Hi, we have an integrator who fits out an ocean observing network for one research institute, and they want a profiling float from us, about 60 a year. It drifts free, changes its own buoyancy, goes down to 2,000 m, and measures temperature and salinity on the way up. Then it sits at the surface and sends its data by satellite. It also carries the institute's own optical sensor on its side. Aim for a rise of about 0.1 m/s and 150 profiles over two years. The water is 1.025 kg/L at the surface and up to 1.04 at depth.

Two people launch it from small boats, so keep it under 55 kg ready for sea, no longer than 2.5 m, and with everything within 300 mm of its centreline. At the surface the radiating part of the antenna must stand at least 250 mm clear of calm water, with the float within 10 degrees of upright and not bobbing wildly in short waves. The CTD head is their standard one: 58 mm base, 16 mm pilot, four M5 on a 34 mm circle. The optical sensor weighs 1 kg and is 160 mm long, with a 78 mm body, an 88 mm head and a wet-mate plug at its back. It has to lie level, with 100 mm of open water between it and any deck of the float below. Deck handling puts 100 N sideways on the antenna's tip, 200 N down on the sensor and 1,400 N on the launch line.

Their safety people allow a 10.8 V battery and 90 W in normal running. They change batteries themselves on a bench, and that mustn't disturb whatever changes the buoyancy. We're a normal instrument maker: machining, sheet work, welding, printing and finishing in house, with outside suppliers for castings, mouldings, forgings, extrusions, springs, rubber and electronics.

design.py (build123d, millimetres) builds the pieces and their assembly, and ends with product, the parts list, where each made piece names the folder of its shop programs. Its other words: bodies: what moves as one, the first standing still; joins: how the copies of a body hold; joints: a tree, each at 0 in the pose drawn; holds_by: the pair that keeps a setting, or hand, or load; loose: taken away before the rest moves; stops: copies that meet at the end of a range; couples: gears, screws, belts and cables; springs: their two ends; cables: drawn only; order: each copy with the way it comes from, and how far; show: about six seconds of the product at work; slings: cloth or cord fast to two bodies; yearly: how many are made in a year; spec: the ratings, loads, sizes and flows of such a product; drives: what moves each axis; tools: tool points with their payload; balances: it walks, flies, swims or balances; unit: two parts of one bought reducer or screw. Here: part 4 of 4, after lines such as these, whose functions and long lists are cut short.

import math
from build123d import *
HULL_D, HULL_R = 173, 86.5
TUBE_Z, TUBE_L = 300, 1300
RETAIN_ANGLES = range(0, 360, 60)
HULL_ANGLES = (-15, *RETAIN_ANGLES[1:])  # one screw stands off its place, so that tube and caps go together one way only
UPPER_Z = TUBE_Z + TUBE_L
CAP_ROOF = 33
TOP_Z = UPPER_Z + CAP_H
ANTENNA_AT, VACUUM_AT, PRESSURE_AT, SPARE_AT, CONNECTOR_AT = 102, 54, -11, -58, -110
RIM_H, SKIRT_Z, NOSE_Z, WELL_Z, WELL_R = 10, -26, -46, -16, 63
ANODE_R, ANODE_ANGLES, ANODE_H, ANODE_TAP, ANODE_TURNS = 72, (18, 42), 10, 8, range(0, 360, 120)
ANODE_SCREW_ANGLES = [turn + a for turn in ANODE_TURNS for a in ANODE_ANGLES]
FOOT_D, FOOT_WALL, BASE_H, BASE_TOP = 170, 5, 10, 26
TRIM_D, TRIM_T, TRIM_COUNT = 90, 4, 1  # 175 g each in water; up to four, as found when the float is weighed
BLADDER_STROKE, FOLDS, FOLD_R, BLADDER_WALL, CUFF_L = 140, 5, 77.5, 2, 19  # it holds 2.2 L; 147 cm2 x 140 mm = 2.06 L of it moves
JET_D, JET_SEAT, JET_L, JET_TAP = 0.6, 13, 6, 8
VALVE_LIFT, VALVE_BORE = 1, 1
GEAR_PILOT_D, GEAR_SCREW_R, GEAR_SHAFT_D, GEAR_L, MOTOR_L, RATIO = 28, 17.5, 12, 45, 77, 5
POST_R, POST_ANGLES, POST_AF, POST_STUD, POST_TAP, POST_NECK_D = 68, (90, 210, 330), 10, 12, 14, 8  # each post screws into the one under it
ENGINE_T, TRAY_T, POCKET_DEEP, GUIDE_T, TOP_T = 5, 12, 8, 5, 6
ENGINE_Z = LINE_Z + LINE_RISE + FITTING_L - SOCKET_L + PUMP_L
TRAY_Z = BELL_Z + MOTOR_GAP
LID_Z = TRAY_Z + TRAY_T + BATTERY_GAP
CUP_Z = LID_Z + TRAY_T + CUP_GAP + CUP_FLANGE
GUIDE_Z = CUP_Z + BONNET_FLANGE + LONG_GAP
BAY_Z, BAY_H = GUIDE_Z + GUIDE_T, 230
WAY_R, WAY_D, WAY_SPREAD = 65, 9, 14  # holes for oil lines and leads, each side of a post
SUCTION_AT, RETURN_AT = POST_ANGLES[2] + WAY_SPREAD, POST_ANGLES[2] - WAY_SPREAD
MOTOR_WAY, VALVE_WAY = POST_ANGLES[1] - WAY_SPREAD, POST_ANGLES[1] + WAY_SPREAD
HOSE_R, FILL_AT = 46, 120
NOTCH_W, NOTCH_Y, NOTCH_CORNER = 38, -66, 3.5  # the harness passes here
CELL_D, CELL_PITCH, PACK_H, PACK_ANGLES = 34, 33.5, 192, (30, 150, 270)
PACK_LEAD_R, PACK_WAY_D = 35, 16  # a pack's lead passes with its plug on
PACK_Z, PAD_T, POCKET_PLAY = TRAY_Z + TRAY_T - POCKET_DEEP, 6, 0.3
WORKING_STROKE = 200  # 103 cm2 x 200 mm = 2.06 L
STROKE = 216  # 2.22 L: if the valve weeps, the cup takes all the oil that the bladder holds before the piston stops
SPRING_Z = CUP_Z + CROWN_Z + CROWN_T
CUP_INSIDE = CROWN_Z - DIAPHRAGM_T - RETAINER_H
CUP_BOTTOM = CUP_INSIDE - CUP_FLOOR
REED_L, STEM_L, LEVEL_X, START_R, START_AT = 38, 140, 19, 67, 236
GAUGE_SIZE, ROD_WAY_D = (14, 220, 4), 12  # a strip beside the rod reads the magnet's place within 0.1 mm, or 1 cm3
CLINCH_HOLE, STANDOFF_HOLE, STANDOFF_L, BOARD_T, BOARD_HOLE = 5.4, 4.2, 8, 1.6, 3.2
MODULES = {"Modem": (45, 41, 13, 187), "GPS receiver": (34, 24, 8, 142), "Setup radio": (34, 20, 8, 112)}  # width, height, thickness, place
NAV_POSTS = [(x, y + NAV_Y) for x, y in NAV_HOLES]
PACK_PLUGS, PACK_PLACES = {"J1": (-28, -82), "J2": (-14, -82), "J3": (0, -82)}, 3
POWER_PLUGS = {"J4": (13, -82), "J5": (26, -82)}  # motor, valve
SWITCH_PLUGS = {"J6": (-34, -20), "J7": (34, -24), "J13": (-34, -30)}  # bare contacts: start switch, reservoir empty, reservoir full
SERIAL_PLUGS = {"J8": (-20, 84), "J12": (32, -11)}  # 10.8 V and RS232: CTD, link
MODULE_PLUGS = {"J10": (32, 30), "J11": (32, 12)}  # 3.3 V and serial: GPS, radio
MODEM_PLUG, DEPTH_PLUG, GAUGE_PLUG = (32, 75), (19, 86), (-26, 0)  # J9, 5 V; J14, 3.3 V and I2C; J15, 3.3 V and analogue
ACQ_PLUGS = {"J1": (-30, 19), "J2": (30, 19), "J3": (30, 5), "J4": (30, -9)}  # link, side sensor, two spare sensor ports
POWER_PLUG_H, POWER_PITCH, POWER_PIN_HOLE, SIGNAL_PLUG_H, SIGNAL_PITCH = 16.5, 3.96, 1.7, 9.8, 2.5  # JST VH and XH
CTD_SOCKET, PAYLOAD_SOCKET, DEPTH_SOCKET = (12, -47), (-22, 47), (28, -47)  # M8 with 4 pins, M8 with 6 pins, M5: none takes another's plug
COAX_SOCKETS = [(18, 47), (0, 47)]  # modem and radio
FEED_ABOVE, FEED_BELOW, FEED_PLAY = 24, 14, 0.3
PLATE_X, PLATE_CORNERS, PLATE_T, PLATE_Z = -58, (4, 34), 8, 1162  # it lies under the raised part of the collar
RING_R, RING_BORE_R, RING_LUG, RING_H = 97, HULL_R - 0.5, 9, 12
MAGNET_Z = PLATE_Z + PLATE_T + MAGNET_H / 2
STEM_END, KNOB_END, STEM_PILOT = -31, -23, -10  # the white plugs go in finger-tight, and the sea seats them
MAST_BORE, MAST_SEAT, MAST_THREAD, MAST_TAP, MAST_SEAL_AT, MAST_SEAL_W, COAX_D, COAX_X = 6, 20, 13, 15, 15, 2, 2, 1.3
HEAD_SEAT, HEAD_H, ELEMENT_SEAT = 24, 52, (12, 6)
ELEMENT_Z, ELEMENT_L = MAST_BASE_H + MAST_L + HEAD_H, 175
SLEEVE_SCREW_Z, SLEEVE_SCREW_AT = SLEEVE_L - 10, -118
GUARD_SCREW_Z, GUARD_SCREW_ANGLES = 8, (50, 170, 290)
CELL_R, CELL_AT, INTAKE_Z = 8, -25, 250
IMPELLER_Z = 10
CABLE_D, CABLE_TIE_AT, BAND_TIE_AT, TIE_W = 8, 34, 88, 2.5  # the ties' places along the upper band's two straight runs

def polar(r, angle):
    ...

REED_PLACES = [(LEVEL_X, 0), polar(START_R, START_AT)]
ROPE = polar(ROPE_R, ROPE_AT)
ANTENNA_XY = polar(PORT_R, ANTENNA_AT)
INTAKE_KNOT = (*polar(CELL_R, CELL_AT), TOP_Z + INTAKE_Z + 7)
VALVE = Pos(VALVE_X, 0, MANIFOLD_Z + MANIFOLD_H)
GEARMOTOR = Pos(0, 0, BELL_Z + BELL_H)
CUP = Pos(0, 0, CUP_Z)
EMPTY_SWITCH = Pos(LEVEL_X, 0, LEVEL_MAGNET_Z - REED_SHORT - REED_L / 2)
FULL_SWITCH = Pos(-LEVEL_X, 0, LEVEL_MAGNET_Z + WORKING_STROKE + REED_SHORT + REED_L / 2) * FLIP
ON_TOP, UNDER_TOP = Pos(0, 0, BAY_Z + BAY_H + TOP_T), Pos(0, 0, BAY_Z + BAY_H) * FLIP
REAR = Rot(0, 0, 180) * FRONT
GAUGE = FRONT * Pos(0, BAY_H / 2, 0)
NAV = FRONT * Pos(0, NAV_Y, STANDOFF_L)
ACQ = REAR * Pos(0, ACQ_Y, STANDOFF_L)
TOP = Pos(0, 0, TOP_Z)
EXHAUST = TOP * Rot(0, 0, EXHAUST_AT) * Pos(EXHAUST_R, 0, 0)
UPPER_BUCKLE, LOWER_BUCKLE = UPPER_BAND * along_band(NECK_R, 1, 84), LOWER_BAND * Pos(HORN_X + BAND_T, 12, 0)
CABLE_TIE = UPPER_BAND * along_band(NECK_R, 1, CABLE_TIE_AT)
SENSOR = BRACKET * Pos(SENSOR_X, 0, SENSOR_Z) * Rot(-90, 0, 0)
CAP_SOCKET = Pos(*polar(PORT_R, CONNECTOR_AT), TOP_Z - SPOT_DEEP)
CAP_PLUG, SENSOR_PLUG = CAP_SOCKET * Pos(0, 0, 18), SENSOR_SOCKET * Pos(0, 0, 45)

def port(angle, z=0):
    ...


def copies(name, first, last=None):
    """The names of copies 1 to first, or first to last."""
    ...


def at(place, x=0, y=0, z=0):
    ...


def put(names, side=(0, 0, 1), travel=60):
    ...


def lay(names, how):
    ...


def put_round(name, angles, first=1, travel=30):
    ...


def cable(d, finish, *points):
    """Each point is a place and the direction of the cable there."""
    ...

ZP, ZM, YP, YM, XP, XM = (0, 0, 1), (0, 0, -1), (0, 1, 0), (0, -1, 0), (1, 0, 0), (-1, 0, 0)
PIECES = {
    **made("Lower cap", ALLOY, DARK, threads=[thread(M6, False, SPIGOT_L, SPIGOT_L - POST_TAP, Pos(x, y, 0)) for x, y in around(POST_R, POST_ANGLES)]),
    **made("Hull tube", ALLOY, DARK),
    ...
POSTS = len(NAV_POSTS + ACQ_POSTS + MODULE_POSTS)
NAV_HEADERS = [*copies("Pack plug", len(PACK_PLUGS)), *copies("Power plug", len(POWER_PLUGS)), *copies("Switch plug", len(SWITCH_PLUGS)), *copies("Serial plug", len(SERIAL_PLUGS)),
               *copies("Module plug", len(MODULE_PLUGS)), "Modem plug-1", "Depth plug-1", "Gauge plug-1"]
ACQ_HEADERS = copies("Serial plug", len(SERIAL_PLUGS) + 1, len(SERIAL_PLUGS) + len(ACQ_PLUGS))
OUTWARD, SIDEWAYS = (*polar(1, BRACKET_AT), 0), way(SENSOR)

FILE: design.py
# Screws and studs of engine, reservoir and chassis go in with medium threadlocker.
# The anodes' seats and the hull screws' countersinks and threads are bare, and each hole is filled with zinc paste before its screw goes in, so no water
# stands in it: lower cap, tube and upper cap are one conductor with the anodes, under 1 ohm, and so is the mast through its bare threads.
# The titanium transducer goes in with insulating paste.
JOINS = [
    ["Cuff band-1", "Bladder-1", "crimp"],
    # each oil line is gripped by the ferrule under its fitting's nut, which can be undone
    ["Pressure line-1", "Check valve-1", "crimp"], ["Pressure line-1", "Tube fitting-2", "crimp"],
    ["Inlet line-1", "Inlet elbow-1", "crimp"], ["Inlet line-1", "Strainer-1", "crimp"], ["Suction line-1", "Strainer-1", "crimp"], ["Suction line-1", "Tube fitting-3", "crimp"],
    ["Return line-1", "Tube fitting-1", "crimp"], ["Return line-1", "Tube fitting-4", "crimp"],
    ["Level magnet-1", "Piston rod-1", "glue"], ["Guide bush-1", "Guide disc-1", "press"], ["Edge strip-1", "Guide disc-1", "clamp"],
    *[[f"Clinch nut-{k}", "Front carrier-1" if k in (1, 2, 5, 6) else "Rear carrier-1", "press"] for k in range(1, 9)], ["Position sensor-1", "Front carrier-1", "glue"],
    *[[name, "Front carrier-1" if k < len(NAV_POSTS) else "Rear carrier-1", "press"] for k, name in enumerate(copies("Standoff", POSTS))],
    *[[name, "Navigation board-1", "solder"] for name in NAV_HEADERS],
    *[[name, "Acquisition board-1", "solder"] for name in ACQ_HEADERS],
    ["Exhaust tube-1", "CTD-1", "press"], ["Exhaust tube-1", "Antifoulant holder-1", "press"], ["Exhaust tube-2", "Antifoulant holder-1", "press"],
    ["Exhaust tube-2", "Exhaust tee-1", "press"], ["Tube tie-1", "Exhaust tube-2", "tie"], ["Tube tie-1", "CTD guard-1", "tie"],
    ["Mast-1", "Mast base-1", "glue"], ["Mast-1", "Mast head-1", "glue"], ["Lead potting-1", "Mast-1", "glue"], ["Sleeve potting-1", "Antenna sleeve-1", "glue"],
    ["Antenna element-1", "Mast head-1", "glue"], ["Antenna sleeve-1", "Mast head-1", "glue"], ["Antenna tip-1", "Antenna sleeve-1", "glue"],
    ["Upper band-1", "Upper cap-1", "clamp"], ["Upper band-1", "Upper bracket-1", "clamp"], ["Lower band-1", "Upper cap-1", "clamp"], ["Lower band-1", "Lower bracket-1", "clamp"],
    *[[strap_name, held, "clamp"] for strap_name in copies("Sensor strap", 2) for held in ("Side sensor-1", "Saddle-1")],
    ["Cable tie-1", "Upper band-1", "tie"], ["Band tie-1", "Upper band-1", "tie"],
    ["Well plug-1", "Collar top-1", "press"], ["Well plug-2", "Collar top-1", "press"], ["Well plug-3", "Collar slab-2", "press"],
    ["Collar ring-1", "Collar slab-1", "press"], ["Collar ring-2", "Collar slab-2", "press"],
    # the clamp screws take 3 N m; they and the tie rods go in with threadlocker, which keeps the sea out of the ring's threads
    ["Clamp ring-1", "Hull tube-1", "clamp"], ["Clamp strap-1", "Hull tube-1", "clamp"], ["Magnet patch-1", "Hull tube-1", "glue"],
    ["Upper flag-1", "Antenna sleeve-1", "tie"], ["Lower flag-1", "Antenna sleeve-1", "tie"], ["Intake flag-1", "Intake cap-1", "tie"],
]

ORDER = [
    put("Lower cap-1"), lay(copies("Cap seal", 2), "opened"), put("Manifold seal-1", travel=80),
    {"group": "valve", "steps": [put(["Return valve-1", "Poppet-1"]), lay("Valve seal-1", "opened")]},
    {"group": "manifold", "steps": [put("Manifold-1"), put("Filter-1", XM, 70), put("Gallery plug-1", XM, 20), put("Gallery plug-2", YP, 20), put("Restrictor-1"), put("@valve"),
                                    put("Tube fitting-1"), put("Check valve-1"), put("Bleed valve-1")]},
    put("@manifold", travel=80), put(copies("Manifold screw", 4), travel=80),
    put(copies("Anode", len(ANODE_TURNS)), ZM), put(copies("Anode screw", len(ANODE_SCREW_ANGLES)), ZM),
    {"group": "bladder", "steps": [put("Bladder-1"), put("Cuff band-1"), put("Bead ring-1", ZM), put("Bladder end-1", ZM, 120), put(copies("Bead screw", 6), ZM)]},
    put("@bladder", ZM),
    put(copies("Engine spacer", 3)),
    {"group": "motor", "steps": [put(["Gearmotor-1", "Gear output-1", "Motor rotor-1"]), put("Bell housing-1", ZM, 80), put(copies("Gear screw", 4), ZM, 80),
                                 put("Coupling-1", ZM), put("Coupling screw-2", XP, 30)]},
    {"group": "engine", "steps": [put(["Pump-1", "Pump shaft-1"]), put("Inlet elbow-1", (*polar(1, SUCTION_AT), 0), 30), put("Tube fitting-2", ZM), put("Pressure line-1", ZM),
                                  put("Engine disc-1"), lay(copies("Grommet", 3), "opened"), put("@motor"), put(copies("Pump screw", 4), travel=200), put("Coupling screw-1", XP, 30),
                                  lay("Inlet line-1", "threaded"), put("Strainer-1", travel=160)]},
    put("@engine", travel=200), put(copies("Motor spacer", 3)), put("Battery tray-1"),
    *[put(name) for name in copies("Battery pack", 3)], put(copies("Battery spacer", 3)), put("Battery pad-1"),
    put("Battery tray-2"), put(copies("Cup spacer", 3)), *put_round("Lid clip", POST_ANGLES, travel=15),
    {"group": "piston", "steps": [put("Retainer-1"), put("Diaphragm-1"), put("Piston-1", travel=130), put("Piston rod-1", travel=130), put("Level magnet-1")]},
    {"group": "reservoir", "steps": [put("Reservoir cup-1"), put("Fill valve-1", ZM), put(copies("Tube fitting", 3, 4), ZM), put("@piston", travel=130),
                                     put("Bonnet-1", travel=260), put(copies("Bonnet screw", 6), travel=140)]},

    put("@reservoir", travel=160), lay(["Suction line-1", "Return line-1"], "threaded"), put(copies("Long spacer", 3), travel=150), put("Piston spring-1", travel=360),
    {"group": "front", "steps": [put("Front carrier-1"), put(copies("Clinch nut", 2), travel=10), put(copies("Clinch nut", 5, 6), ZM, 10), put(copies("Standoff", len(NAV_POSTS)), YP, 20),
                                 put("Position sensor-1", YP, 30)]},
    {"group": "rear", "steps": [put("Rear carrier-1"), put(copies("Clinch nut", 3, 4), travel=10), put(copies("Clinch nut", 7, 8), ZM, 10),
                                put(copies("Standoff", len(NAV_POSTS) + 1, POSTS), YM, 20)]},
    {"group": "bay", "steps": [put("Guide disc-1"), put("Guide bush-1"), lay("Bush clip-1", "opened"), put("Edge strip-1", YM, 20), put("Level switch-1"), put("Start switch-1", ZM, 20),
                               put(copies("Reed nut", 2)), put("@front"), put("@rear"), put(copies("Carrier screw", 4), ZM)]},
    put("@bay", travel=150), put(copies("Chassis screw", 3)),
    # Here the whole stack stands in a vacuum chamber, with a hose on the fill valve and the return valve held open. Chamber and circuit are pumped down together,
    # the chamber leading, so the diaphragm is never loaded from its air side. The circuit takes 2.3 L of degassed oil before the chamber is vented;
    # then the pump is run, and drives the last bubbles out at the bleed valve. The oil is no piece
    {"group": "navigation", "steps": [put("Navigation board-1"), put(NAV_HEADERS, YM, 20)]},
    {"group": "acquisition", "steps": [put("Acquisition board-1"), put(ACQ_HEADERS, YP, 20)]},
    put("@navigation", YM, 90), put(copies("Board screw", len(NAV_POSTS)), YM), put("@acquisition", YP, 90),
    put(["Modem-1", "GPS receiver-1", "Setup radio-1"], YP), put(copies("Board screw", len(NAV_POSTS) + 1, POSTS), YP),
    {"group": "top", "steps": [put("Top disc-1"), put("Desiccant-1"), put("Desiccant screw-1"),
                               put(["Lead socket-1", "Payload socket-1", "Depth socket-1", *copies("Coax socket", 2)]),
                               put([*copies("Lead socket nut", 2), "Depth socket nut-1", *copies("Coax socket nut", 2)], ZM),
                               put("Level switch-2"), put("Reed nut-3"), put("Reed nut-4", ZM)]},
    put("@top"), put(copies("Top screw", 4)), put("Hull tube-1", travel=1300), *put_round("Hull screw", HULL_ANGLES),
    {"group": "foot", "steps": [put("Foot base-1"), put("Trim screw-1", ZM), *[put(name) for name in copies("Trim weight", TRIM_COUNT)], put("Trim nut-1"), put("Foot tube-1"),
                                *put_round("Base screw", RETAIN_ANGLES)]},
    put("@foot", ZM, 300), *put_round("Foot screw", RETAIN_ANGLES),
    {"group": "mast", "steps": [put("Mast-1"), lay(copies("Mast seal", 2), "opened")]},
    {"group": "antenna", "steps": [put("Mast base-1"), lay("Port seal-1", "opened"), put("@mast"), put("Mast head-1"), put("Antenna element-1"), lay("Lead potting-1", "poured"),
                                   put("Antenna sleeve-1", travel=240), lay("Sleeve potting-1", "poured"), put("Antenna tip-1"),
                                   put("Tip screw-1", (*polar(1, SLEEVE_SCREW_AT), 0), 20)]},
    {"group": "knob", "steps": [put("Vacuum knob-1"), lay("Port seal-2", "opened")]},
    {"group": "transducer", "steps": [put("Pressure sensor-1"), lay("Port seal-3", "opened")]},
    {"group": "plug", "steps": [put("Spare plug-1"), lay("Port seal-4", "opened")]},
    {"group": "head", "steps": [
        put("Upper cap-1"), lay(copies("Cap seal", 3, 4), "opened"), put("Vacuum valve-1", ZM, 140), put("CTD seal-1"), put(["CTD-1", "CTD impeller-1"]),
        put(copies("CTD screw", 4), ZM, 160), put("CTD guard-1", travel=230), *put_round("Guard screw", GUARD_SCREW_ANGLES, travel=10),
        put("Exhaust tube-1"), put("Antifoulant holder-1"), put("Exhaust tube-2"), put("Exhaust tee-1"), lay("Tube tie-1", "tied"),
        put("@transducer"), put("@plug"), put("Port seal-5"), put("Bulkhead connector-1"), put("@antenna")]},
    put("@head", travel=80), *put_round("Hull screw", HULL_ANGLES, 7), put("@knob"),
    put("Clamp ring-1", XP, 100), put("Clamp strap-1", XM, 100), put(copies("Clamp screw", 2), XM), put("Damping plate-1", travel=1100),
    *[{"group": f"tie {k}", "steps": [put(f"Long tie rod-{k}"), put(f"Plate nut-{k}", ZM), put(f"Tie washer-{k}", ZM)]} for k in (1, 2)], put("@tie 1"), put("@tie 2"),
    put("Magnet patch-1", (*polar(1, START_AT), 0)), put(copies("Tie sleeve", 2), travel=420), put(copies("Tie washer", 3, 4), travel=260),
    put("Collar slab-1", travel=950), lay(copies("Collar ring", 2), "opened"), put("Collar slab-2", travel=850),
    put("Short tie rod-1", travel=160), put("Tie washer-8"), put("Collar nut-4"), put("Tie washer-5", ZM), put("Collar nut-1", ZM),
    put("Collar top-1", travel=800), put(copies("Tie washer", 6, 7)), put(copies("Collar nut", 2, 3)), put(copies("Well plug", 3)),
    {"group": "bracket", "steps": [put("Saddle-1"), put("Upper bracket-1"), put(copies("Bracket screw", 2)), put("Lower bracket-1", ZM), put(copies("Bracket screw", 3, 4), ZM)]},
    put("@bracket", OUTWARD), lay(["Upper band-1", "Upper ferrule-1"], "opened"), put("Upper buckle-1", Plane(UPPER_BUCKLE).x_dir, 20),
    lay(["Lower band-1", "Lower ferrule-1"], "opened"), put("Lower buckle-1", Plane(LOWER_BUCKLE).x_dir, 20),
    put(["Side sensor-1", "Sensor head-1", "Sensor window-1", "Sensor gland-1", "Sensor socket-1"], OUTWARD), lay(copies("Sensor strap", 2), "opened"),
    put("Cable plug-1"), put("Red sleeve-1"), put("Cable plug-2", SIDEWAYS), put("Orange sleeve-1", SIDEWAYS), lay(["Cable tie-1", "Band tie-1"], "tied"),
    put("Start magnet-1", (*polar(1, START_AT), 0)), put("Intake cap-1"), lay(["Upper flag-1", "Lower flag-1", "Intake flag-1"], "tied"),
]


def pin(on, place, height):
    """The top of a plug on a board."""
    return at(on, *place, BOARD_T + height)


def module_pin(name, x, y=0):
    return at(REAR, x, MODULES[name][3] + y, STANDOFF_L + MODULES[name][2] + 5)


def up_to_board(plug, lane):
    """From under the reservoir, through the notches, into a power plug."""
    x, y, z = pin(NAV, {**PACK_PLUGS, **POWER_PLUGS}[plug], POWER_PLUG_H)
    return [((lane, NOTCH_Y - 4, CUP_Z + CUP_BOTTOM + 5), ZP), ((lane, NOTCH_Y - 4, BAY_Z - 2), ZP), ((x, y, z), YP)]


def round_the_side(plug, end, out):
    """From the navigation board round the carriers' edge to the rear."""
    start = pin(NAV, plug, SIGNAL_PLUG_H)
    z = (start[2] + end[2]) / 2
    return cable(3, "grey plastic", (start, YM), ((out - 14, -46, start[2]), XP), ((out, 0, z), YP), ((out - 16, 52, end[2]), XM), (end, YM))


def service_loop(r, start, end, socket):
    """A turn in the cap that lets it lift 110 mm, from angle start to angle end, and down into a socket."""
    turn = [(start + (end - start) * k / 4, UPPER_Z + 18 - 5 * k) for k in range(5)]
    return [*[((*polar(r, a), z), (*polar(1, a + 90), -0.1)) for a, z in turn], (at(ON_TOP, *socket, FEED_ABOVE), ZM)]


def under(socket):
    return at(ON_TOP, *socket, -FEED_BELOW), ZM


def down_the_mast(offset):
    x, y = ANTENNA_XY
    return [((x + offset, y, TOP_Z + z), ZM) for z in (ELEMENT_Z - ELEMENT_SEAT[1], STEM_END, -CAP_ROOF - 12)]


# Supply: three packs, 10.8 V and 1.9 kWh in all, reach J1 to J3 of the navigation board, each through a 10 A fuse and a blocking diode; 12 A at most.
# Rails: 10.8 V for motor, valve, CTD and link, each behind a fuse of its own; 5 V 1.5 A for the modem; 3.3 V 0.2 A for logic, GPS and radio.
# The RS232 driver, the current monitor, the valve's timer and the piston's sensor hang on a switched 3.3 V rail, and the pressure transducer on another,
# so that the float sleeps on under 0.1 mA; both rails are off while the start magnet is on.
# Return valve: Q2, J5, 2 x 0.5 mm2. It pulls in with 0.7 A for 0.2 s; then a timer chops it to two fifths, 0.28 A and 1.1 W, so that a dive costs 0.2 to 0.3 Wh.
# Pump motor (80 W, 8 A; 1,000 rpm at the pump, 115 cm3 a minute): low-side switch Q1, J4, 2 x 1.5 mm2.
# A shunt and a comparator hold the motor to 10 A, or 0.8 N m and 270 bar at the pump; the controller reads the current, and stops a stalled pump.
# Start switch: J6; while the magnet is on, it holds the controller and both switches off.
# Level switches: J7 holds the pump off when the reservoir is empty, J13 holds the valve shut when it is full; the controller reads both, and the piston's place at J15.
# CTD with its pump: J8, RS232.  Pressure transducer: J14, on only for a reading, with an I2C bus of its own.  The board's barometer watches the hull's vacuum.
# Modem J9, GPS J10, setup radio J11; the GPS takes its signal through the modem.
# Acquisition board: J12 to its J1; side sensor: its J2, through the bulkhead connector and the outside cable.
CABLES = [
    *[cable(4, "red plastic", ((*polar(PACK_LEAD_R, a), PACK_Z + PACK_H), ZP), ((*polar(PACK_LEAD_R, a), LID_Z + TRAY_T + 4), ZP), *up_to_board(plug, lane))
      for a, plug, lane in zip((150, 270, 30), ("J1", "J2", "J3"), (-12, -6, 0))],
    cable(5, "black plastic", (at(GEARMOTOR, *polar(20, MOTOR_WAY), GEAR_L + MOTOR_L - 27), (*polar(1, MOTOR_WAY), 0)), ((*polar(WAY_R, MOTOR_WAY), TRAY_Z - 2), ZP),
          ((*polar(WAY_R, MOTOR_WAY), LID_Z + TRAY_T + 2), ZP), *up_to_board("J4", 6)),
    cable(3, "blue plastic", (at(VALVE, 0, 17, 40), YP), ((0, 44, ENGINE_Z - 110), (-1, 0, 0.3)), ((-48, 0, ENGINE_Z - 70), (0, -1, 0.6)), ((*polar(WAY_R, VALVE_WAY), ENGINE_Z - 4), ZP),
          ((*polar(WAY_R, VALVE_WAY), LID_Z + TRAY_T + 2), ZP), *up_to_board("J5", 12)),
    cable(2.5, "grey plastic", ((*REED_PLACES[1], BAY_Z + 6), ZP), ((-34, -58, BAY_Z + 70), ZP), (pin(NAV, SWITCH_PLUGS["J6"], SIGNAL_PLUG_H), YP)),
    cable(2.5, "grey plastic", (at(FULL_SWITCH, z=REED_L), ZM), ((-42, 0, BAY_Z + 150), (-1, 0, -1)), ((-58, -22, BAY_Z + 110), (0, -1, -1)), ((-48, -48, BAY_Z + 84), XP),
          (pin(NAV, SWITCH_PLUGS["J13"], SIGNAL_PLUG_H), YP)),
    cable(2.5, "grey plastic", (at(EMPTY_SWITCH, z=REED_L), ZP), ((44, 0, BAY_Z + 62), XP), ((58, -22, BAY_Z + 74), YM), ((46, -46, BAY_Z + 86), XM),
          (pin(NAV, SWITCH_PLUGS["J7"], SIGNAL_PLUG_H), YP)),
    cable(2.5, "grey plastic", (at(GAUGE, -GAUGE_SIZE[0] / 2, 50, -GAUGE_SIZE[2] / 2), XM), ((-44, -8, BAY_Z + 165), XM), ((-57, -22, BAY_Z + 152), (0, -1, -1)),
          ((-42, -50, BAY_Z + 122), (1, 0, -0.6)), (pin(NAV, GAUGE_PLUG, SIGNAL_PLUG_H), YP)),
    round_the_side(MODEM_PLUG, module_pin("Modem", -9), 60), round_the_side(MODULE_PLUGS["J10"], module_pin("GPS receiver", -9), 60),
    round_the_side(MODULE_PLUGS["J11"], module_pin("Setup radio", -9), 60), round_the_side(SERIAL_PLUGS["J12"], pin(ACQ, ACQ_PLUGS["J1"], SIGNAL_PLUG_H), 62),
    cable(3, "grey plastic", ((0, 0, TOP_Z - 6), ZM), ((0, 0, TOP_Z - CAP_ROOF - 8), ZM), *service_loop(24, -120, 220, CTD_SOCKET)),
    cable(3, "grey plastic", under(CTD_SOCKET), ((-6, -52, BAY_Z + 197), XM), (pin(NAV, SERIAL_PLUGS["J8"], SIGNAL_PLUG_H), YP)),
    cable(2, "grey plastic", (at(port(PRESSURE_AT, STEM_END - 22)), ZM), *service_loop(29, 40, 290, DEPTH_SOCKET)),
    cable(2, "grey plastic", under(DEPTH_SOCKET), (pin(NAV, DEPTH_PLUG, SIGNAL_PLUG_H), YP)),
    cable(3, "grey plastic", (at(CAP_SOCKET, z=-20), ZM), (at(CAP_SOCKET, z=-CAP_ROOF - 12), ZM), *service_loop(34, -60, 420, PAYLOAD_SOCKET)),
    cable(3, "grey plastic", under(PAYLOAD_SOCKET), ((-27, 54, BAY_Z + 100), ZM), (pin(ACQ, ACQ_PLUGS["J2"], SIGNAL_PLUG_H), YM)),
    cable(2, "#b5835a plastic", *down_the_mast(COAX_X), *service_loop(42, 140, 390, COAX_SOCKETS[0])),
    cable(2, "#b5835a plastic", under(COAX_SOCKETS[0]), ((4, 53, BAY_Z + 194), XM), (module_pin("Modem", 9, 5), YM)),
    cable(2, "#b5835a plastic", *down_the_mast(-COAX_X), *service_loop(52, 140, 415, COAX_SOCKETS[1])),
    cable(2, "#b5835a plastic", under(COAX_SOCKETS[1]), ((-2, 60, BAY_Z + 185), ZM), ((-14, 56, BAY_Z + 135), ZM), (module_pin("Setup radio", 9, 5), YM)),
    cable(2, "#b5835a plastic", (module_pin("Modem", 9, -5), YP), ((-9, 52, BAY_Z + 165), ZM), (module_pin("GPS receiver", 9, 5), YM)),
    cable(CABLE_D, "black rubber", (at(SENSOR_PLUG, z=42), SIDEWAYS), ((-33, -197, 1618), (0.6, 0.1, -0.8)), ((-2, -172, 1600), (0.5, 0.85, 0)), ((12, -135, 1616), (0.1, 0.75, 0.65)),
          (at(CABLE_TIE, CABLE_D / 2), ZP), ((4, -56, 1724), (-0.2, 0.95, 0)), ((-11.5, -31.7, 1720), (-0.9, 0.4, -0.15)), ((-70, -15, 1711), (-1, 0, 0)),
          ((-100, -27, 1735), (0, -0.45, 0.9)), ((-66, -42, 1773), (0.85, -0.1, 0.5)), ((-39, -46, 1783), XP), (at(CAP_PLUG, z=42), ZM)),
]

# It displaces 46.1 L with the bladder empty and 48.3 L with it full; trimmed to 48.6 kg, it is neutral in water of 1.005 to 1.05 kg/L.
# Its centre of gravity lies 55 mm under that of buoyancy when dived, and 35 mm at the surface.
# The hull is closed at 600 mbar, which draws the oil back at the surface against the piston's spring.
product = {
    "name": "Profiling ocean float",
    "yearly": 60,
    "pieces": PIECES,
    "bodies": {
        "hull": ["Lower cap-1"],
        "pump shaft": ["Pump shaft-1", "Coupling-1", *copies("Coupling screw", 2), "Gear output-1"],
        "motor rotor": ["Motor rotor-1"],
        "poppet": ["Poppet-1"],
        "bladder end": ["Bladder end-1", "Bead ring-1", *copies("Bead screw", 6)],
        "piston": ["Piston-1", "Retainer-1", "Piston rod-1", "Level magnet-1"],
        "impeller": ["CTD impeller-1"],
        "start magnet": ["Start magnet-1"],
        "intake cap": ["Intake cap-1", "Intake flag-1"],
    },
    "joins": JOINS,
    "joints": [
        {"name": "pump", "type": "hinge", "on": "hull", "moves": "pump shaft", "at": [0, 0, ENGINE_Z], "axis": ZP},
        {"name": "motor rotor", "type": "hinge", "on": "hull", "moves": "motor rotor", "at": at(GEARMOTOR, z=GEAR_L), "axis": ZP},
        {"name": "valve", "type": "slide", "on": "hull", "moves": "poppet", "at": at(VALVE), "axis": ZP, "range": [0, VALVE_LIFT]},
        {"name": "bladder", "type": "slide", "on": "hull", "moves": "bladder end", "at": [0, 0, BASE_TOP], "axis": ZP, "range": [0, BLADDER_STROKE], "holds_by": "load"},
        {"name": "reservoir", "type": "slide", "on": "hull", "moves": "piston", "at": [0, 0, GUIDE_Z], "axis": ZP, "range": [0, STROKE], "holds_by": "load"},
        {"name": "CTD pump", "type": "hinge", "on": "hull", "moves": "impeller", "at": [0, 0, TOP_Z + IMPELLER_Z], "axis": ZP},
        {"name": "start magnet", "type": "slide", "on": "hull", "moves": "start magnet", "at": [*polar(HULL_R, START_AT), MAGNET_Z], "axis": [*polar(1, START_AT), 0],
         "range": [0, 150], "loose": True},
        {"name": "intake cap", "type": "slide", "on": "hull", "moves": "intake cap", "at": list(INTAKE_KNOT), "axis": ZP, "range": [0, 14], "loose": True},
    ],
    "stops": [
        {"joint": "valve", "at": 0, "between": ["Poppet-1", "Return valve-1"]}, {"joint": "valve", "at": VALVE_LIFT, "between": ["Poppet-1", "Return valve-1"]},
        {"joint": "bladder", "at": 0, "between": ["Bladder end-1", "Foot base-1"]}, {"joint": "bladder", "at": BLADDER_STROKE, "between": ["Bladder end-1", "Lower cap-1"]},
        {"joint": "reservoir", "at": 0, "between": ["Retainer-1", "Reservoir cup-1"]}, {"joint": "reservoir", "at": STROKE, "between": ["Piston-1", "Guide disc-1"]},
    ],
    "couples": [{"follows": "motor rotor", "drive": "pump", "ratio": RATIO, "between": ["Motor rotor-1", "Gear output-1"], "unit": True}],
    "springs": [{"copy": "Piston spring-1", "from": ["piston", [0, 0, SPRING_Z]], "to": ["hull", [0, 0, GUIDE_Z]]}],
    "slings": [["Bladder-1", "hull", "bladder end"], ["Diaphragm-1", "hull", "piston"]],
    "drives": [
        {"joint": "pump", "by": ["Gearmotor-1", "Gear output-1"], "rated": 0.6, "peak": 0.8, "speed": 6000},
        {"joint": "valve", "by": ["Return valve-1", "Poppet-1"], "rated": 45, "peak": 60, "speed": 50},
        {"joint": "CTD pump", "by": ["CTD-1", "CTD impeller-1"], "rated": 0.0005, "peak": 0.001, "speed": 12000},
    ],
    "tools": [{"on": "Saddle-1", "at": at(SENSOR), "payload_kg": 1}],
    "balances": True,
    "cables": CABLES,
    "order": ORDER,
    "show": [
        {"move": {"start magnet": 150, "intake cap": 14}, "seconds": 1},
        {"move": {"valve": VALVE_LIFT}, "seconds": 0.3},
        {"move": {"bladder": BLADDER_STROKE, "reservoir": WORKING_STROKE}, "seconds": 1.7},
        {"move": {"valve": 0}, "seconds": 0.3},
        {"move": {"pump": 2160, "bladder": 0, "reservoir": 0, "CTD pump": 3600}, "seconds": 3, "steady": True},
    ],
    "spec": {
        "size": [None, None, 2240],
        "grams": 40000,
        "volts": 10.8,
        "watts": 90,
        "ip": 68,
        "hot": {"Antenna element-1": 40},  # no heater: it sends 1.6 W for seconds at a time
        "loads": [{"in": "Manifold-1", "bar": 200}, {"in": "Pressure line-1", "bar": 200}, {"joint": "pump", "newton_metres": 0.6},
                  {"on": "Antenna tip-1", "newtons": 100, "way": XP}, {"on": "Side sensor-1", "newtons": 200, "way": ZM},
                  {"on": "Clamp ring-1", "newtons": 1400, "way": ZP, "at": [*ROPE, PLATE_Z - RING_H / 2]}],
        "flows": [
            {"of": "oil", "bar": 200, "in": [0, 0, TUBE_Z + NOSE_Z + 2], "out": at(CUP, *polar(HOSE_R, RETURN_AT), CUP_INSIDE - 3),
             "open": {"valve": VALVE_LIFT}, "shut": {"valve": 0}, "bore": JET_D},
            {"of": "sea water", "bar": 0.1, "in": at(TOP, *polar(CELL_R, CELL_AT), INTAKE_Z - 3), "out": at(EXHAUST, 0, 0, 238), "bore": 3},
        ],
    },
}
